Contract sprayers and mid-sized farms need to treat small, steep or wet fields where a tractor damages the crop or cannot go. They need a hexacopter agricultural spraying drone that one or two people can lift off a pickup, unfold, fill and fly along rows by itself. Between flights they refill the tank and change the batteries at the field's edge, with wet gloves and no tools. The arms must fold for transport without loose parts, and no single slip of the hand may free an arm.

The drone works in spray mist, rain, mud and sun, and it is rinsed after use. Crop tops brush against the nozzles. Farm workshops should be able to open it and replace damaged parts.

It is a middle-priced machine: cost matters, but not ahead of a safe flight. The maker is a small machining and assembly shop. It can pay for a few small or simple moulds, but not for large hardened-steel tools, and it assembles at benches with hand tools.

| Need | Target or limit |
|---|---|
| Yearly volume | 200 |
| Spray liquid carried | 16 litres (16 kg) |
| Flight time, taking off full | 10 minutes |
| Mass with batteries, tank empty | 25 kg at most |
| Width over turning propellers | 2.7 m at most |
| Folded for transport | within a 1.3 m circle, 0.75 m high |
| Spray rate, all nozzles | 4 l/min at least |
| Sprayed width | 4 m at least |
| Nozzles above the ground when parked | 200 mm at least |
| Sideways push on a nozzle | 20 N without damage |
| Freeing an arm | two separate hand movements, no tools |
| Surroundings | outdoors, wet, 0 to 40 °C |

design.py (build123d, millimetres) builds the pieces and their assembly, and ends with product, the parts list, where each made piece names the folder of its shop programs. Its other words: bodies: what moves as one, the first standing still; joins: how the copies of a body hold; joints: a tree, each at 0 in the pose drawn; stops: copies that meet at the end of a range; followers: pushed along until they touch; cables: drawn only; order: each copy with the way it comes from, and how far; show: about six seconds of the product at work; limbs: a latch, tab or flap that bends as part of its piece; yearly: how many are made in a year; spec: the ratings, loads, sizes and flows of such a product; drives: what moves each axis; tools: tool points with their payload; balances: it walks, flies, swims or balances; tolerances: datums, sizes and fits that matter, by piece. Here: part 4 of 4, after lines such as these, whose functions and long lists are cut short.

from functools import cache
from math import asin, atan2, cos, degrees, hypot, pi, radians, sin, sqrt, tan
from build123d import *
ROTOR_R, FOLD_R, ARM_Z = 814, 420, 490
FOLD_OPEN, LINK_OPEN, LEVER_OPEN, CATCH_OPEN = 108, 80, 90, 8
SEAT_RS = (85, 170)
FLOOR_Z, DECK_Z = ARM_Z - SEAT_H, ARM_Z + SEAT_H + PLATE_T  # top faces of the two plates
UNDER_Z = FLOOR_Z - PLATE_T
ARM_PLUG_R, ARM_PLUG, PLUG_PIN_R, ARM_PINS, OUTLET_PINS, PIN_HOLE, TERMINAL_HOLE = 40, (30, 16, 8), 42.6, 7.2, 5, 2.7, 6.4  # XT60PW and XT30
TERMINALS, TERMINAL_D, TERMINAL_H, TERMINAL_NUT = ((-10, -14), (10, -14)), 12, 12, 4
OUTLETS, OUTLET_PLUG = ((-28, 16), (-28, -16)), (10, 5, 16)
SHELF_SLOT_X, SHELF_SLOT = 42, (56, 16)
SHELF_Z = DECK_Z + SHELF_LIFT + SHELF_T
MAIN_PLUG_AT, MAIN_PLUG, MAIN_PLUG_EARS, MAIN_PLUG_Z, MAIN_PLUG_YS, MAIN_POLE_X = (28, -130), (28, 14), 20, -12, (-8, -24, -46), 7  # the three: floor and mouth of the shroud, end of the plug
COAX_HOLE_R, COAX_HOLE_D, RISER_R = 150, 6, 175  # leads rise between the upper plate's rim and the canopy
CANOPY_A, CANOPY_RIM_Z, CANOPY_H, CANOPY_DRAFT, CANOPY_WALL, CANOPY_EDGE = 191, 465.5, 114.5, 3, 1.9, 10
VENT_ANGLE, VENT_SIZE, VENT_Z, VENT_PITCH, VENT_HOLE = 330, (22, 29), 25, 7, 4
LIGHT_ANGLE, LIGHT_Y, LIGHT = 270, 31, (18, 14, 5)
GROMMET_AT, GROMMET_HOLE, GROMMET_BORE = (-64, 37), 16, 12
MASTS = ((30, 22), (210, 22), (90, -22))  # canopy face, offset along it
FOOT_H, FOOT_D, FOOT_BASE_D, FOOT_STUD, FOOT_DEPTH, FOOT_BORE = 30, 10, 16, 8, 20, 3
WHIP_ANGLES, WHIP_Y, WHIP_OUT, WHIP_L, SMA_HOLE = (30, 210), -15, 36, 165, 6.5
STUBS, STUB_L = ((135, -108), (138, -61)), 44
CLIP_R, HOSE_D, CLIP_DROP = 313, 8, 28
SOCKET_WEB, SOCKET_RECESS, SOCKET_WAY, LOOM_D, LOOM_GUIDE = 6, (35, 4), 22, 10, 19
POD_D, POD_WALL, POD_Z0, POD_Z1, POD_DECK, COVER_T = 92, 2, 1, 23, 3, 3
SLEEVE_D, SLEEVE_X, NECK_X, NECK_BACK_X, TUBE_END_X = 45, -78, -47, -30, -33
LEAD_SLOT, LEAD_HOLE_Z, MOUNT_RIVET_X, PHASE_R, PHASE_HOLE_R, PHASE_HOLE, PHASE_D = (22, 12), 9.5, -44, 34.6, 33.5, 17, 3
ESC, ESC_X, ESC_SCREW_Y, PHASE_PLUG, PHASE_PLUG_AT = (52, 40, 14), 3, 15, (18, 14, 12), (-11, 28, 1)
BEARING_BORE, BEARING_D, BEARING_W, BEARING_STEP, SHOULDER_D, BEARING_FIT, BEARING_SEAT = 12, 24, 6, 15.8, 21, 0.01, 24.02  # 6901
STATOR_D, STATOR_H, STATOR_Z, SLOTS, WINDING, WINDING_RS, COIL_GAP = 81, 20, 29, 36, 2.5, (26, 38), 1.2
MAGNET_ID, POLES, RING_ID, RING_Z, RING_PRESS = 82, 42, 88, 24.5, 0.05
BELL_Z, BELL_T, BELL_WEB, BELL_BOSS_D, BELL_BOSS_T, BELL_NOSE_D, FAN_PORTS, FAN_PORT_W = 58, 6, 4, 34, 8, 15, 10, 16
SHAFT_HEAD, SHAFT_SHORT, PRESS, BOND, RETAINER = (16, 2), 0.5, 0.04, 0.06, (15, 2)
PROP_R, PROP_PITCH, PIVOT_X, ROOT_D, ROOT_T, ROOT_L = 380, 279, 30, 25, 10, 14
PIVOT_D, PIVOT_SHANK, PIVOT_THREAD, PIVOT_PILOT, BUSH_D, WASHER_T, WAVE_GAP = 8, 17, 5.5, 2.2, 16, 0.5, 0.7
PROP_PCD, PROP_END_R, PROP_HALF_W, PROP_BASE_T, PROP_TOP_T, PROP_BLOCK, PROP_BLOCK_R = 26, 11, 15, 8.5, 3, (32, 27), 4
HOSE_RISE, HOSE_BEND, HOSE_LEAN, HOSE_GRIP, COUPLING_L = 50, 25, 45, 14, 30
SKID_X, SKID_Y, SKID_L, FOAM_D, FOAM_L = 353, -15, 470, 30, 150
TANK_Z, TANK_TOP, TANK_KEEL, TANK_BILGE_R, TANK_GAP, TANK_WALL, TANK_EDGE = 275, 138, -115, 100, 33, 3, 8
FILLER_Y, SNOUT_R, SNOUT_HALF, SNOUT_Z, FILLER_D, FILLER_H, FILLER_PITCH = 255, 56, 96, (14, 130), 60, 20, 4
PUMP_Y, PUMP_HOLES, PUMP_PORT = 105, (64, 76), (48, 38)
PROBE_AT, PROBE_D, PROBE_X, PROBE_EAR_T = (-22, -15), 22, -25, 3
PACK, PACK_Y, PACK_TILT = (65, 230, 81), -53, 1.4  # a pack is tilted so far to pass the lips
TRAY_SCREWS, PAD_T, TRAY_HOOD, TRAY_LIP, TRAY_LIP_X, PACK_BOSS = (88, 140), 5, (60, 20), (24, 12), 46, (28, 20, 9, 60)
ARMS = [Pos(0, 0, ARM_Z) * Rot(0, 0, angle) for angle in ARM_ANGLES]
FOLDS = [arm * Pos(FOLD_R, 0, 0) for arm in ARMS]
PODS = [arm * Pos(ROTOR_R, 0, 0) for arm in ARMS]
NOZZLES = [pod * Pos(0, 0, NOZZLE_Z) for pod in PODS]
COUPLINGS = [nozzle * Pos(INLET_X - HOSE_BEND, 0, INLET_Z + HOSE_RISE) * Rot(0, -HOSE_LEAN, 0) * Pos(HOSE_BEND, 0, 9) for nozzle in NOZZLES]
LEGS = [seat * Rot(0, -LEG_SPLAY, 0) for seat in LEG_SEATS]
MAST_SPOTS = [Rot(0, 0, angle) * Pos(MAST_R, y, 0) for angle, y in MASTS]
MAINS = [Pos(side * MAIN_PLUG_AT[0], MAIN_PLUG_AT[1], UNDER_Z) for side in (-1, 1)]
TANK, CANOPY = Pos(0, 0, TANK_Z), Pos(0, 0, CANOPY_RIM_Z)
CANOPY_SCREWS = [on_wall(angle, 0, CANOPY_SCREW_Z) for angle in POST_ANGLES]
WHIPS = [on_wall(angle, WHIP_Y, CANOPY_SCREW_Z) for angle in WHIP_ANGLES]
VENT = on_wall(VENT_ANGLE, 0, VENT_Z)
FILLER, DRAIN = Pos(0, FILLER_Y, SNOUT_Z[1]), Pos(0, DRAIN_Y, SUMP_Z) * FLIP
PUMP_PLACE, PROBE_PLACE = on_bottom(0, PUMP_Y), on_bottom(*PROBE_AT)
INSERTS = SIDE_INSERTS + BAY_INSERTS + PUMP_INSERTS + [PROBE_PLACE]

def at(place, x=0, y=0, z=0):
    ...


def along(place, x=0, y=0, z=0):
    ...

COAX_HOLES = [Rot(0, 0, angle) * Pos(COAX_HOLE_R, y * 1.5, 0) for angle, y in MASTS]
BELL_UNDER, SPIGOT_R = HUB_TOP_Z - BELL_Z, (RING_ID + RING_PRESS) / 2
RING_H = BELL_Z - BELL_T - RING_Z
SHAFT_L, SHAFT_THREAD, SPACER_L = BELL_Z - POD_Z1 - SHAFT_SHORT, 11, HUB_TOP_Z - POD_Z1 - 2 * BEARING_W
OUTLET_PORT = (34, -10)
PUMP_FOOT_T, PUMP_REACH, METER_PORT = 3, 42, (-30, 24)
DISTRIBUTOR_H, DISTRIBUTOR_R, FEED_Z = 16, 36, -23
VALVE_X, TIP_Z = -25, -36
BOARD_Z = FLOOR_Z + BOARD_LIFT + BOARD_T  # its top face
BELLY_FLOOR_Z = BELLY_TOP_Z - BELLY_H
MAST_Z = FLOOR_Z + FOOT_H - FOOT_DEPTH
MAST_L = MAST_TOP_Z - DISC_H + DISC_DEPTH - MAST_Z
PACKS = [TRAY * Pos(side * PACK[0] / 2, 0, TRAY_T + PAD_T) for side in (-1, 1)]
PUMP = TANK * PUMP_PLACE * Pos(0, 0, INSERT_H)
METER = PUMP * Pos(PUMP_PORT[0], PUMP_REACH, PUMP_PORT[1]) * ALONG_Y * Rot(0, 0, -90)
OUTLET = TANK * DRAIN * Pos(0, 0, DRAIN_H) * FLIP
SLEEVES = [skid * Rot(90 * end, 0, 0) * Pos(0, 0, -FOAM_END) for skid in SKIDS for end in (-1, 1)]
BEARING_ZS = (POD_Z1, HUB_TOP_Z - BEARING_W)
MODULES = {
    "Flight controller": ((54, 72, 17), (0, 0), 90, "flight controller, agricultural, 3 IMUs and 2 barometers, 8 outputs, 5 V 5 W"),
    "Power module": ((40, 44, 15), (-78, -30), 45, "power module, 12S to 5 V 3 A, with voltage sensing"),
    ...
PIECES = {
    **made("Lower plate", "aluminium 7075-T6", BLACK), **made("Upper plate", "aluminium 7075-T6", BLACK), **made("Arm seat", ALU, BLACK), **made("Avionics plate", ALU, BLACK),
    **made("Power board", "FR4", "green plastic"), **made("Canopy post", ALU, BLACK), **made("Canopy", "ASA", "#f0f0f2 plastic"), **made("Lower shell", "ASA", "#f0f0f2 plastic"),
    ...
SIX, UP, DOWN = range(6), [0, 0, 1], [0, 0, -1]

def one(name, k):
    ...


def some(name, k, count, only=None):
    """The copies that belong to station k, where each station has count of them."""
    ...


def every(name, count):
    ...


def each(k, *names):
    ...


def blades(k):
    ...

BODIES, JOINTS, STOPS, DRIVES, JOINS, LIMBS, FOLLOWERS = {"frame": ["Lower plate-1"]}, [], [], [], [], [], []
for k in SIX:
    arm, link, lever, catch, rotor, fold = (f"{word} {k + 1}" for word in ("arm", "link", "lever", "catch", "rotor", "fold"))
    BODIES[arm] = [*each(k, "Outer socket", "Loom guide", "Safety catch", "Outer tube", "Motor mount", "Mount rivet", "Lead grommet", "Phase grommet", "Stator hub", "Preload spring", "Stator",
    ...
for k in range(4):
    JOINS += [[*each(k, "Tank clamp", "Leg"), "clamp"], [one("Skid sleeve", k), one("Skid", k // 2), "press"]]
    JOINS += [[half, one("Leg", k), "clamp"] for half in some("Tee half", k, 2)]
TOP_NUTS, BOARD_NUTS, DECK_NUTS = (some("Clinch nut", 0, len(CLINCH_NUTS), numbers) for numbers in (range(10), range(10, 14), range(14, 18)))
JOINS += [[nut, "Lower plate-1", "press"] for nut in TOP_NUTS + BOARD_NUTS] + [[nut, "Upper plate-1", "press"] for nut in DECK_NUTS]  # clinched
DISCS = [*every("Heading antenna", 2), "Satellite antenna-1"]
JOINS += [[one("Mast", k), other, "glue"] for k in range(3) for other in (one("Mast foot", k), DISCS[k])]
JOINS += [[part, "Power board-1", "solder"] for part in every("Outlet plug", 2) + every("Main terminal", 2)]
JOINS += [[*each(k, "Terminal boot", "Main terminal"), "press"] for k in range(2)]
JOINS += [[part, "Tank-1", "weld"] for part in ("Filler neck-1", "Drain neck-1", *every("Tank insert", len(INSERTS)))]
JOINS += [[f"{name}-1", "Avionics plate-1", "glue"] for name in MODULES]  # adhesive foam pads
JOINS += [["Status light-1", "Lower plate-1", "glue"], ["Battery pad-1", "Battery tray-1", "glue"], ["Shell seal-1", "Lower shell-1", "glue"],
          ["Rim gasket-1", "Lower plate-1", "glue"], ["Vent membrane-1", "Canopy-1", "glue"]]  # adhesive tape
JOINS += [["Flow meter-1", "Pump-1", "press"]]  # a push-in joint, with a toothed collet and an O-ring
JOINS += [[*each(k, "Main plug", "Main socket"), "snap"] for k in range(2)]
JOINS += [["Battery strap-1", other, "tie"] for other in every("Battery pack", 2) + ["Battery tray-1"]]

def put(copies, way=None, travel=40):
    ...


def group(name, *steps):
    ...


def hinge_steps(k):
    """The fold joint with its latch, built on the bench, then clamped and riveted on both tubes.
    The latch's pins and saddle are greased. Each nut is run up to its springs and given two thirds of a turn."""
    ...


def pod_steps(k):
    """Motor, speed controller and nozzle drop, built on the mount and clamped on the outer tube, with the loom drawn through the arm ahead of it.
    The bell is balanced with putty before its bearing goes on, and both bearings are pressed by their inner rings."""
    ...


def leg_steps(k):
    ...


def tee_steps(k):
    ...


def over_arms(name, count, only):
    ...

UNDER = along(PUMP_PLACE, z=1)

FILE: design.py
# The arms' looms are plugged in through the well before the avionics plate covers it. The blades go on in pairs, matched by weight and moment.
# The collars are threaded on the tubes ahead of the hinges, and slid home once the canopy is on.
# In service the canopy lifts off once the collars are slid out and the masts are unscrewed and laid aside on their leads
ORDER = [
    put("Lower plate-1"), put(TOP_NUTS, UP, 10), put(BOARD_NUTS, DOWN, 10), put(every("Leg rib", 4), UP), put(every("Leg seat", 4), DOWN), put(every("Leg seat screw", 8), DOWN),
    put(every("Arm seat", 12), UP), put(every("Seat screw", 30), DOWN), put(every("Canopy post", 3), UP), put(every("Post screw", 3), DOWN),
    put(every("Main socket", 2), DOWN), put(every("Socket screw", 4), DOWN), put(every("Stub antenna", 2), DOWN), put(some("Antenna nut", 1, 2), UP), put("Status light-1", UP),
    put(["Plate grommet-1", *every("Antenna grommet", 3)], UP, 10), put("Rim gasket-1", UP, 60),
    group("board", put("Power board-1"), put(every("Arm plug", 6) + every("Outlet plug", 2) + every("Main terminal", 2), UP)),
    put(every("Board spacer", 4), UP), put("@board", UP), put(every("Board screw", 4), UP), put(every("Terminal boot", 2), UP),
    *(put(one("Inner tube", k), along(ARMS[k], x=1), 120) for k in SIX), put(some("Seat screw", 5, 6), DOWN),
    group("deck", put("Upper plate-1"), put(DECK_NUTS, DOWN, 10)), put("@deck", UP), put(every("Deck screw", 20) + every("Seat pinch screw", 12), UP),
    group("lower shell", put("Lower shell-1"), put("Shell grommet-1", DOWN, 10), put("Distributor-1", DOWN), put(every("Distributor screw", 2), UP), put("Shell seal-1", UP),
          put(every("Seal spacer", 6), UP, 10)),
    put("@lower shell", DOWN), put(every("Shell screw", 6), DOWN),
    group("tank", put("Tank-1"), *(put(one("Tank insert", k), along(place, z=1), 20) for k, place in enumerate(INSERTS)),
          *(put(part, along(PROBE_PLACE, z=1), 20) for part in ("Level probe-1", "Probe screw-1")),
          put("Filler neck-1", UP, 10), put("Drain neck-1", DOWN, 10), put("Filler cap-1", UP, 20), put("Tank outlet-1", DOWN, 70),
          put("Pump-1", UNDER), put(every("Pump screw", 4), UNDER, 15), put("Flow meter-1", along(METER, z=1), 20),
          put("Battery tray-1", UP, 120), put(every("Tray screw", 4), UP), put("Battery pad-1", UP, 120)),
    put("@tank", DOWN, 100), *(step for k in range(4) for step in leg_steps(k)), *(put(some("Tank screw", k, 2), along(LEGS[k], x=1), 20) for k in range(4)),
    put(every("Skid", 2), DOWN), *(step for k in range(4) for step in tee_steps(k)), *(put(one("Skid sleeve", k), along(place, z=-1), FOAM_L) for k, place in enumerate(SLEEVES)),
    *(step for k in SIX for step in hinge_steps(k) + pod_steps(k)),
    put(every("Avionics spacer", 4), UP), put("Avionics plate-1", UP), put(every("Avionics screw", 4), UP), put([f"{name}-1" for name in MODULES], UP),
    group("canopy", put("Canopy-1"), put("Vent membrane-1", along(VENT, z=-1), 15),
          *(step for k, place in enumerate(WHIPS) for step in (put(one("Whip antenna", k), along(place, z=1), 15), put(one("Antenna nut", k), along(place, z=-1), 15)))),
    put("@canopy", UP, 130), *({"put": each(k, "Arm collar"), "along": one("Inner tube", k)} for k in SIX),
    *(put(one("Canopy screw", k), along(place, z=1), 15) for k, place in enumerate(CANOPY_SCREWS)),
    put(every("Mast foot", 3), UP, 15), put(every("Mast nut", 3), DOWN, 15), put(every("Mast", 3), UP, 30), put(DISCS, UP, 40),
    *({**put(pack, along(Rot(-PACK_TILT, 0, 0), y=-1), 260), "turn": {"at": at(PACKS[0], y=PACK[1] / 2, z=PACK[2]), "axis": [-1, 0, 0], "angle": PACK_TILT}} for pack in every("Battery pack", 2)),
    {"put": ["Battery strap-1"], "in_place": "wound"}, put(every("Main plug", 2), [0, -1, 0], 20),
    put(every("Propeller hub", 6), UP), put(over_arms("Friction washer", 4, (0, 2)), UP),
    *(step for k in SIX for blade, bush in zip(blades(k), some("Blade bush", k, 2)) for step in (group(blade.lower(), put(blade), put(bush, UP)), put(f"@{blade.lower()}", UP))),
    put(over_arms("Friction washer", 4, (1, 3)), UP), put(every("Wave washer", 12), UP), put(every("Hub plate", 6), UP), put(every("Blade screw with thread lock", 12), UP),
    put(every("Hub screw with thread lock", 24), UP),
]


# Supply rails
#   44.4 V, 110 A hovering, 330 A peak: two packs, each with its own latching anti-spark plug (either is the hard stop) > series link and 6 AWG leads > power board
#     The packs' protection boards guard this rail. It has no fuse, as one that blew would drop the aircraft.
#   Rotors 1 to 6, 55 A peak each: power board > XT60 > two 12 AWG wires in the arm > 80 A speed controller > MT60 > three phase wires > stator.
#     Throttle: flight controller outputs 1 to 6, one lead in each arm. No brakes or encoders: commutation is sensorless.
#   Pump, 1.5 A: power board > 5 A fuse > XT30 > pump cable; flight controller output 7 sets its speed
#   Avionics, 1 A: power board > 3 A fuse > XT30 > power module > 5 V 3 A for the flight controller, which feeds the receiver,
#     satellite antenna, status light, flow meter and level probe; the bus hub gives 12 V 2 A to the positioning module
#   Stop: the motors-off switch is on the remote control, and reaches the flight controller through the receiver
RED, DARK, GREY, HOSE = "#b01818 plastic", "black rubber", "#55565a plastic", "clear"
WORLD, X, Y, Z = Location(), Vector(1, 0, 0), Vector(0, 1, 0), Vector(0, 0, 1)


def via(place, x, y, z, way=None, body="frame"):
    return body, Vector(at(place, x, y, z)), way and Vector(along(place, *way)).normalized()


def cable(d, finish, *points):
    """Where a point has no direction, the cable halves the angle between its neighbours."""
    ways = [way or ((spot - points[i - 1][1]).normalized() + (points[i + 1][1] - spot).normalized()).normalized() for i, (_, spot, way) in enumerate(points)]
    return {"d": d, "finish": finish, "through": [[body, [round(v, 2) for v in spot], [round(v, 3) for v in way]] for (body, spot, _), way in zip(points, ways)]}


# Each arm's loom lies in the outer tube as a loose coil, which pays out the 55 mm that the fold takes, and draws them in again
COIL_START, COIL_R, COIL_PITCH, COIL_TURNS = FOLD_R + 50, 13, 88, 3


def arm_loom(k, y=0.0, z=0.0):
    """From the seal in the inner socket through the guide in the outer one and the coil to the speed controller."""
    arm, outer = ARMS[k], f"arm {k + 1}"
    coil = [arm * Pos(COIL_START + i * COIL_PITCH / 4, y, z) * Rot(90 * i + 90, 0, 0) for i in range(4 * COIL_TURNS)]
    return [via(FOLDS[k], -SOCKET_WEB, y, z, X), via(FOLDS[k], SOCKET_WEB, y, z, X, outer),
            *(via(place, 0, 0, COIL_R * (1 if i else 0.5), (COIL_PITCH, -2 * pi * COIL_R, 0), outer) for i, place in enumerate(coil[:-1])),
            via(PODS[k], NECK_X - 10, y, LEAD_HOLE_Z + z, X, outer), via(PODS[k], ESC_X - ESC[0] / 2, y, LEAD_HOLE_Z + z, X, outer)]


def phase_lead(k, i):
    """From the plug round the controller's end and up to the winding: long enough to lower the cover and pull the plug."""
    pod, outer, (x, y, _) = PODS[k], f"arm {k + 1}", PHASE_PLUG_AT
    z = POD_Z0 + (i + 1) * PHASE_D
    return [via(pod, x + PHASE_PLUG[0], y + (3.5, -3.5, 0)[i], POD_Z0 + (4.5, 4.5, 9.5)[i], X, outer), *(via(pod * Rot(0, 0, angle), PHASE_R, 0, z, -Y, outer) for angle in (32, -12, -56)),
            via(pod, (i - 1) * PHASE_D, -PHASE_R, POD_Z1 - POD_DECK, Z, outer), via(pod, (i - 1) * PHASE_D, -PHASE_R, STATOR_Z - WINDING, Z, outer)]


FC_X, FC_Y, PORT_Z = MODULES["Flight controller"][0][0] / 2, MODULES["Flight controller"][0][1] / 2, SHELF_Z + 9


def from_controller(side, y):
    """Out of the flight controller's side and down through the slot in its plate."""
    return [via(WORLD, side * FC_X, y, PORT_Z + 2, X * side), via(WORLD, side * (SHELF_SLOT_X - 2), y, SHELF_Z - 3, -Z)]


def backward(points):
    return [(body, spot, way and -way) for body, spot, way in points[::-1]]


def up_the_tank(dx, dy):
    """Round the tank's left side and up through both grommets."""
    x, y = GROMMET_AT
    return [via(WORLD, -168, 100 + 3 * dy, 214, (-1, 0, 0.4)), via(WORLD, -202, 98 + 3 * dy, 275, Z), via(WORLD, -176, 95 + 3 * dy, 350), via(WORLD, -140, 84 + 3 * dy, 420),
            via(WORLD, x - 24 + dx, y + 14 + dy, 421, (0.87, -0.5, 0)), via(WORLD, x + dx, y + dy, BELLY_FLOOR_Z - 1, Z), via(WORLD, x + dx, y + dy, FLOOR_Z + 6, Z)]


def down_the_mast(k):
    spot, (angle, y) = MAST_SPOTS[k], MASTS[k]
    return [via(spot, 0, 0, MAST_Z + MAST_L, -Z), via(spot, 0, 0, FLOOR_Z - FOOT_STUD, -Z), via(spot, -10, y / 10, UNDER_Z - 16, -X), via(COAX_HOLES[k], 12, 0, UNDER_Z - 14, -X),
            via(COAX_HOLES[k], 0, 0, UNDER_Z - 2, Z), via(COAX_HOLES[k], 0, 0, FLOOR_Z + 6, Z), via(Rot(0, 0, angle), 138 if angle == 90 else RISER_R, y, DECK_Z - 2, Z)]


def from_whip(k):
    """Up past the upper plate and round a loop on it, which lets the canopy rise 130 mm before the lead is unscrewed from its module."""
    face = Rot(0, 0, WHIP_ANGLES[k])
    return [via(CANOPY * WHIPS[k], 0, 0, -7, -Z), via(face, RISER_R, WHIP_Y, FLOOR_Z + 20, Z), via(face, RISER_R, WHIP_Y, DECK_Z, Z), via(face, 160, -25, DECK_Z + 12, (-1, -1, 0)),
            via(face, 135, -75, DECK_Z + 9, -Y), via(face, 122, -88, DECK_Z + 8, -X), via(face, 111, -72, DECK_Z + 7, Y), via(face, 135, -20, DECK_Z + 8, Y)]


def pack_lead(side, pole):
    """From the boss in a slack wave along the pack's top, and up into the plug."""
    pack, x, z = PACKS[side], pole * MAIN_POLE_X, PACK[2] + PACK_BOSS[2] / 2
    return [via(pack, x, PACK_BOSS[3], z, -Y), *(via(pack, x + (2 * side - 1) * swing, y, z, -Y) for swing, y in ((18, 2), (-14, -70))),
            via(MAINS[side], x, MAIN_PLUG_YS[2] + 6, MAIN_PLUG_Z - MAIN_PLUG[1] / 2, Z)]


CABLES = []
for k in SIX:
    arm, outer, side = ARMS[k], f"arm {k + 1}", 1 if k in (0, 1, 5) else -1
    for y, colour in ((1, RED), (-1, DARK)):
        CABLES.append(cable(4.4, colour, via(arm, ARM_PLUG_R + ARM_PLUG[0], 3.6 * y, BOARD_Z - ARM_Z + 4, X), via(arm, SEAT_RS[1], 2.2 * y, -0.6, X), *arm_loom(k, 2.2 * y, -0.6)))
    CABLES.append(cable(2.5, GREY, *from_controller(side, 20 * round(along(arm, x=1)[1])), via(arm, 64, 0, 10, X), via(arm, 100, 0, 10, X), via(arm, SEAT_RS[1], 0, 2.2, X), *arm_loom(k, 0, 2.2)))
    CABLES.append(cable(LOOM_D, DARK, *arm_loom(k)))  # the braided sleeve over these three
    CABLES += [cable(PHASE_D, DARK, *phase_lead(k, i)) for i in range(3)]
    CABLES.append(cable(HOSE_D, HOSE, via(arm, DISTRIBUTOR_R, 0, BELLY_FLOOR_Z - ARM_Z - DISTRIBUTOR_H / 2 - 2, X), via(arm, 105, 0, -54, X), via(arm, 215, 0, -36),
                        via(arm, CLIP_R, 0, -CLIP_DROP, X), via(arm, 368, 6, -40), via(arm, 480, 8, -42, X, outer), via(arm, 680, 0, -34, X, outer), via(COUPLINGS[k], 0, 0, COUPLING_L - 11 + 16, -Z, outer)))
for side, colour in ((1, RED), (-1, DARK)):
    main, (x, y) = MAINS[side > 0], TERMINALS[side > 0]
    CABLES += [cable(8, colour, via(main, -MAIN_POLE_X * side, MAIN_PLUG[1] / 2, 26, Y), via(WORLD, 10 * side, -82, BOARD_Z + 8, Y), via(WORLD, 8.5 * side, -48, BOARD_Z + 8, Y),
                     via(WORLD, x, y - TERMINAL_D, BOARD_Z + 8, Y), via(WORLD, x, y - TERMINAL_D / 2, BOARD_Z + 8, Y)),
               *(cable(7, DARK, *pack_lead(pack, -side)) for pack in (0, 1))]
    # Power board > power module > bus hub > positioning module
    (x, y), apart = OUTLETS[1], 1.5 * side
    CABLES += [cable(2, colour, via(WORLD, x, y + apart, BOARD_Z + OUTLET_PLUG[2], Z), via(WORLD, -44, y + apart, SHELF_Z - 3, Z), via(WORLD, -58, y + apart, PORT_Z, -X)),
               cable(2, colour, via(WORLD, apart - 86, -8, PORT_Z, Y), via(WORLD, apart - 86, 10, PORT_Z, Y)),
               cable(2, colour, via(WORLD, -70, 46, PORT_Z + apart, Y), via(WORLD, -52, 66, PORT_Z + apart, X), via(WORLD, 52, 66, PORT_Z + apart, X), via(WORLD, 66, 52, PORT_Z + apart, -Y))]
CABLES += [
    cable(8, RED, via(MAINS[0], -MAIN_POLE_X, -MAIN_PLUG[1] / 2, 26, -Y), via(WORLD, 0, -167, UNDER_Z + 26, X), via(MAINS[1], MAIN_POLE_X, -MAIN_PLUG[1] / 2, 26, Y)),  # the packs' series link
    cable(12, HOSE, via(OUTLET, 0, *OUTLET_PORT, Y), via(WORLD, -26, 15, 152, (0, 1, 0.4)), via(METER, 0, *METER_PORT, Y)),
    cable(HOSE_D, HOSE, via(PUMP, PUMP_PORT[0], -PUMP_REACH, PUMP_PORT[1], -Y), via(WORLD, 88, 205, 275, Z), via(WORLD, 90, 198, 392, Z), via(WORLD, 62, 180, 418, (-0.8, -0.6, 0)),
          via(WORLD, 0, 120, 414, -Y), via(WORLD, 0, DISTRIBUTOR_R, BELLY_FLOOR_Z + FEED_Z, -Y)),
    cable(5, DARK, via(PUMP, -62, 0, PUMP_PORT[1], -X), *up_the_tank(-1.5, 2.5), via(WORLD, -46, 27, 514, (0.87, -0.5, 0)), via(WORLD, *OUTLETS[0], BOARD_Z + OUTLET_PLUG[2], -Z)),
    cable(2.5, GREY, via(PUMP, -62, 8, PUMP_PORT[1], -X), *up_the_tank(3.5, 0), via(WORLD, -50, 18, 506), *backward(from_controller(-1, 13))),
    cable(2.5, GREY, via(METER, -18, 0, METER_PORT[1], -X), via(WORLD, 34, 50, 193, -X), via(WORLD, -60, 52, 194), *up_the_tank(1, -3), via(WORLD, -51, 15, 503), *backward(from_controller(-1, 9))),
    cable(2.5, GREY, via(TANK * PROBE_PLACE, PROBE_X, 0, 12.2, Z), via(WORLD, -62, 5, 175), *up_the_tank(-2.5, -3), via(WORLD, -52, 12, 500), *backward(from_controller(-1, 5))),
    *(cable(3, GREY, via(WORLD, 58 * x, 30 * y, PORT_Z, -X * x), via(WORLD, FC_X * x, 30 * y, PORT_Z, -X * x)) for x in (-1, 1) for y in (-1, 1)),
    cable(1.8, DARK, *down_the_mast(0), via(Rot(0, 0, 30), 160, 18, DECK_Z + 15, -X), via(WORLD, 98, 46, PORT_Z, -X)),
    cable(1.8, DARK, *from_whip(0), via(WORLD, 102, 68, PORT_Z - 4, -X), via(WORLD, 90, 52, PORT_Z, -Y)),
    *(cable(1.8, DARK, *start, via(WORLD, -85, -58, 549), via(WORLD, 0, y - 20, 554), via(WORLD, 58, y, SHELF_Z + 17, X))
      for start, y in (([*down_the_mast(1), via(Rot(0, 0, 210), 160, 18, DECK_Z + 15, -X)], 16), (from_whip(1), 21))),
    cable(2.5, DARK, *down_the_mast(2), via(WORLD, 12, 100, PORT_Z + 5, -Y), via(WORLD, 12, FC_Y, PORT_Z + 4, -Y)),
    *(cable(1.8, DARK, via(WORLD, x, y, UNDER_Z + 7, Z), via(Rot(0, 0, VENT_ANGLE), RISER_R, across, DECK_Z - 2, Z), via(Rot(0, 0, VENT_ANGLE), 160, across, DECK_Z + 15, -X), via(WORLD, 98, y / 4 - 18, PORT_Z, -X))
      for (x, y), across in zip(STUBS, (-26, 26))),
    cable(2.5, GREY, via(Rot(0, 0, LIGHT_ANGLE), CANOPY_A + 2 - LIGHT[0], LIGHT_Y, FLOOR_Z + LIGHT[2] / 2, -X), via(WORLD, 14, -135, DECK_Z - 3, Z), via(WORLD, 12, -105, PORT_Z, Y), via(WORLD, 12, -FC_Y, PORT_Z, Y)),
]


def all_six(joint, value):
    return {joint.format(k + 1): value for k in SIX}


# The tank drains through its filter to the suction hose; each drop leads from its coupling over the valve seat to the tip
FLOWS = [{"of": "water", "bar": 0.03, "in": at(TANK * FILLER, 0, 0, FILLER_H / 2), "out": at(OUTLET, 0, OUTLET_PORT[0] - 2, OUTLET_PORT[1]), "bore": 6},
         {"of": "water", "bar": 3, "in": at(COUPLINGS[0], 0, 0, COUPLING_L / 2), "out": at(NOZZLES[0], 0, 0, TIP_Z - 15), "bore": 0.7}]

# Seats of the motor's bearings, shaft and flux ring, held closer than plain turning, and the places of the blades' pivot holes, which must line up in hub and plate
TOLERANCES = {
    "Stator hub": {"features": [{"at": [BEARING_SEAT / 2, 0, z - POD_Z1 + BEARING_W / 2], "size": "JS6"} for z in BEARING_ZS]},
    "Motor shaft": {"features": [{"at": [(BEARING_BORE + BEARING_FIT) / 2, 0, BEARING_W / 2 - SHAFT_L], "size": "h6"}, {"at": [(BEARING_BORE + PRESS) / 2, 0, -BELL_BOSS_T / 2], "size": "js6"}]},
    "Bell cap": {"features": [{"at": [BEARING_BORE / 2, 0, -BELL_BOSS_T / 2], "size": "H7"}, {"at": [0, SPIGOT_R, (BELL_UNDER - BELL_T) / 2], "size": "js7"}]},
    "Flux ring": {"features": [{"at": [RING_ID / 2, 0, RING_H / 2], "size": "JS6"}]},
    **{name: {"features": [{"at": [x, PIVOT_D / 2, z], "position": 0.05} for x in (-PIVOT_X, PIVOT_X)]}
       for name, z in (("Propeller hub", PROP_BASE_T - PIVOT_PILOT / 2), ("Hub plate", PROP_TOP_T / 2))},
}

product = {
    "name": "Hexacopter agricultural spraying drone, 16 litres",
    "yearly": 200,
    "pieces": PIECES,
    "bodies": BODIES,
    "joins": JOINS,
    "joints": JOINTS,
    "stops": STOPS,
    "limbs": LIMBS,
    "followers": FOLLOWERS,
    "drives": DRIVES,
    "tools": [{"on": "Tank-1", "at": [0, 0, TANK_Z], "payload_kg": 16}],
    "balances": True,
    "cables": CABLES,
    "order": ORDER,
    "tolerances": TOLERANCES,
    "show": [{"move": all_six("rotor {}", 1440), "seconds": 3, "steady": True},
             {"move": {**all_six("blade {}a", 90), **all_six("blade {}b", -90), **all_six("catch {}", CATCH_OPEN)}, "seconds": 0.8},
             {"move": all_six("lever {}", LEVER_OPEN), "seconds": 0.7},
             {"move": all_six("fold {}", 90), "seconds": 1.5}],
    "spec": {"grams": 21500, "volts": 44.4, "watts": 4900, "run_hours": 0.17, "use": "outdoor, wet", "celsius": [0, 40], "flows": FLOWS},
}
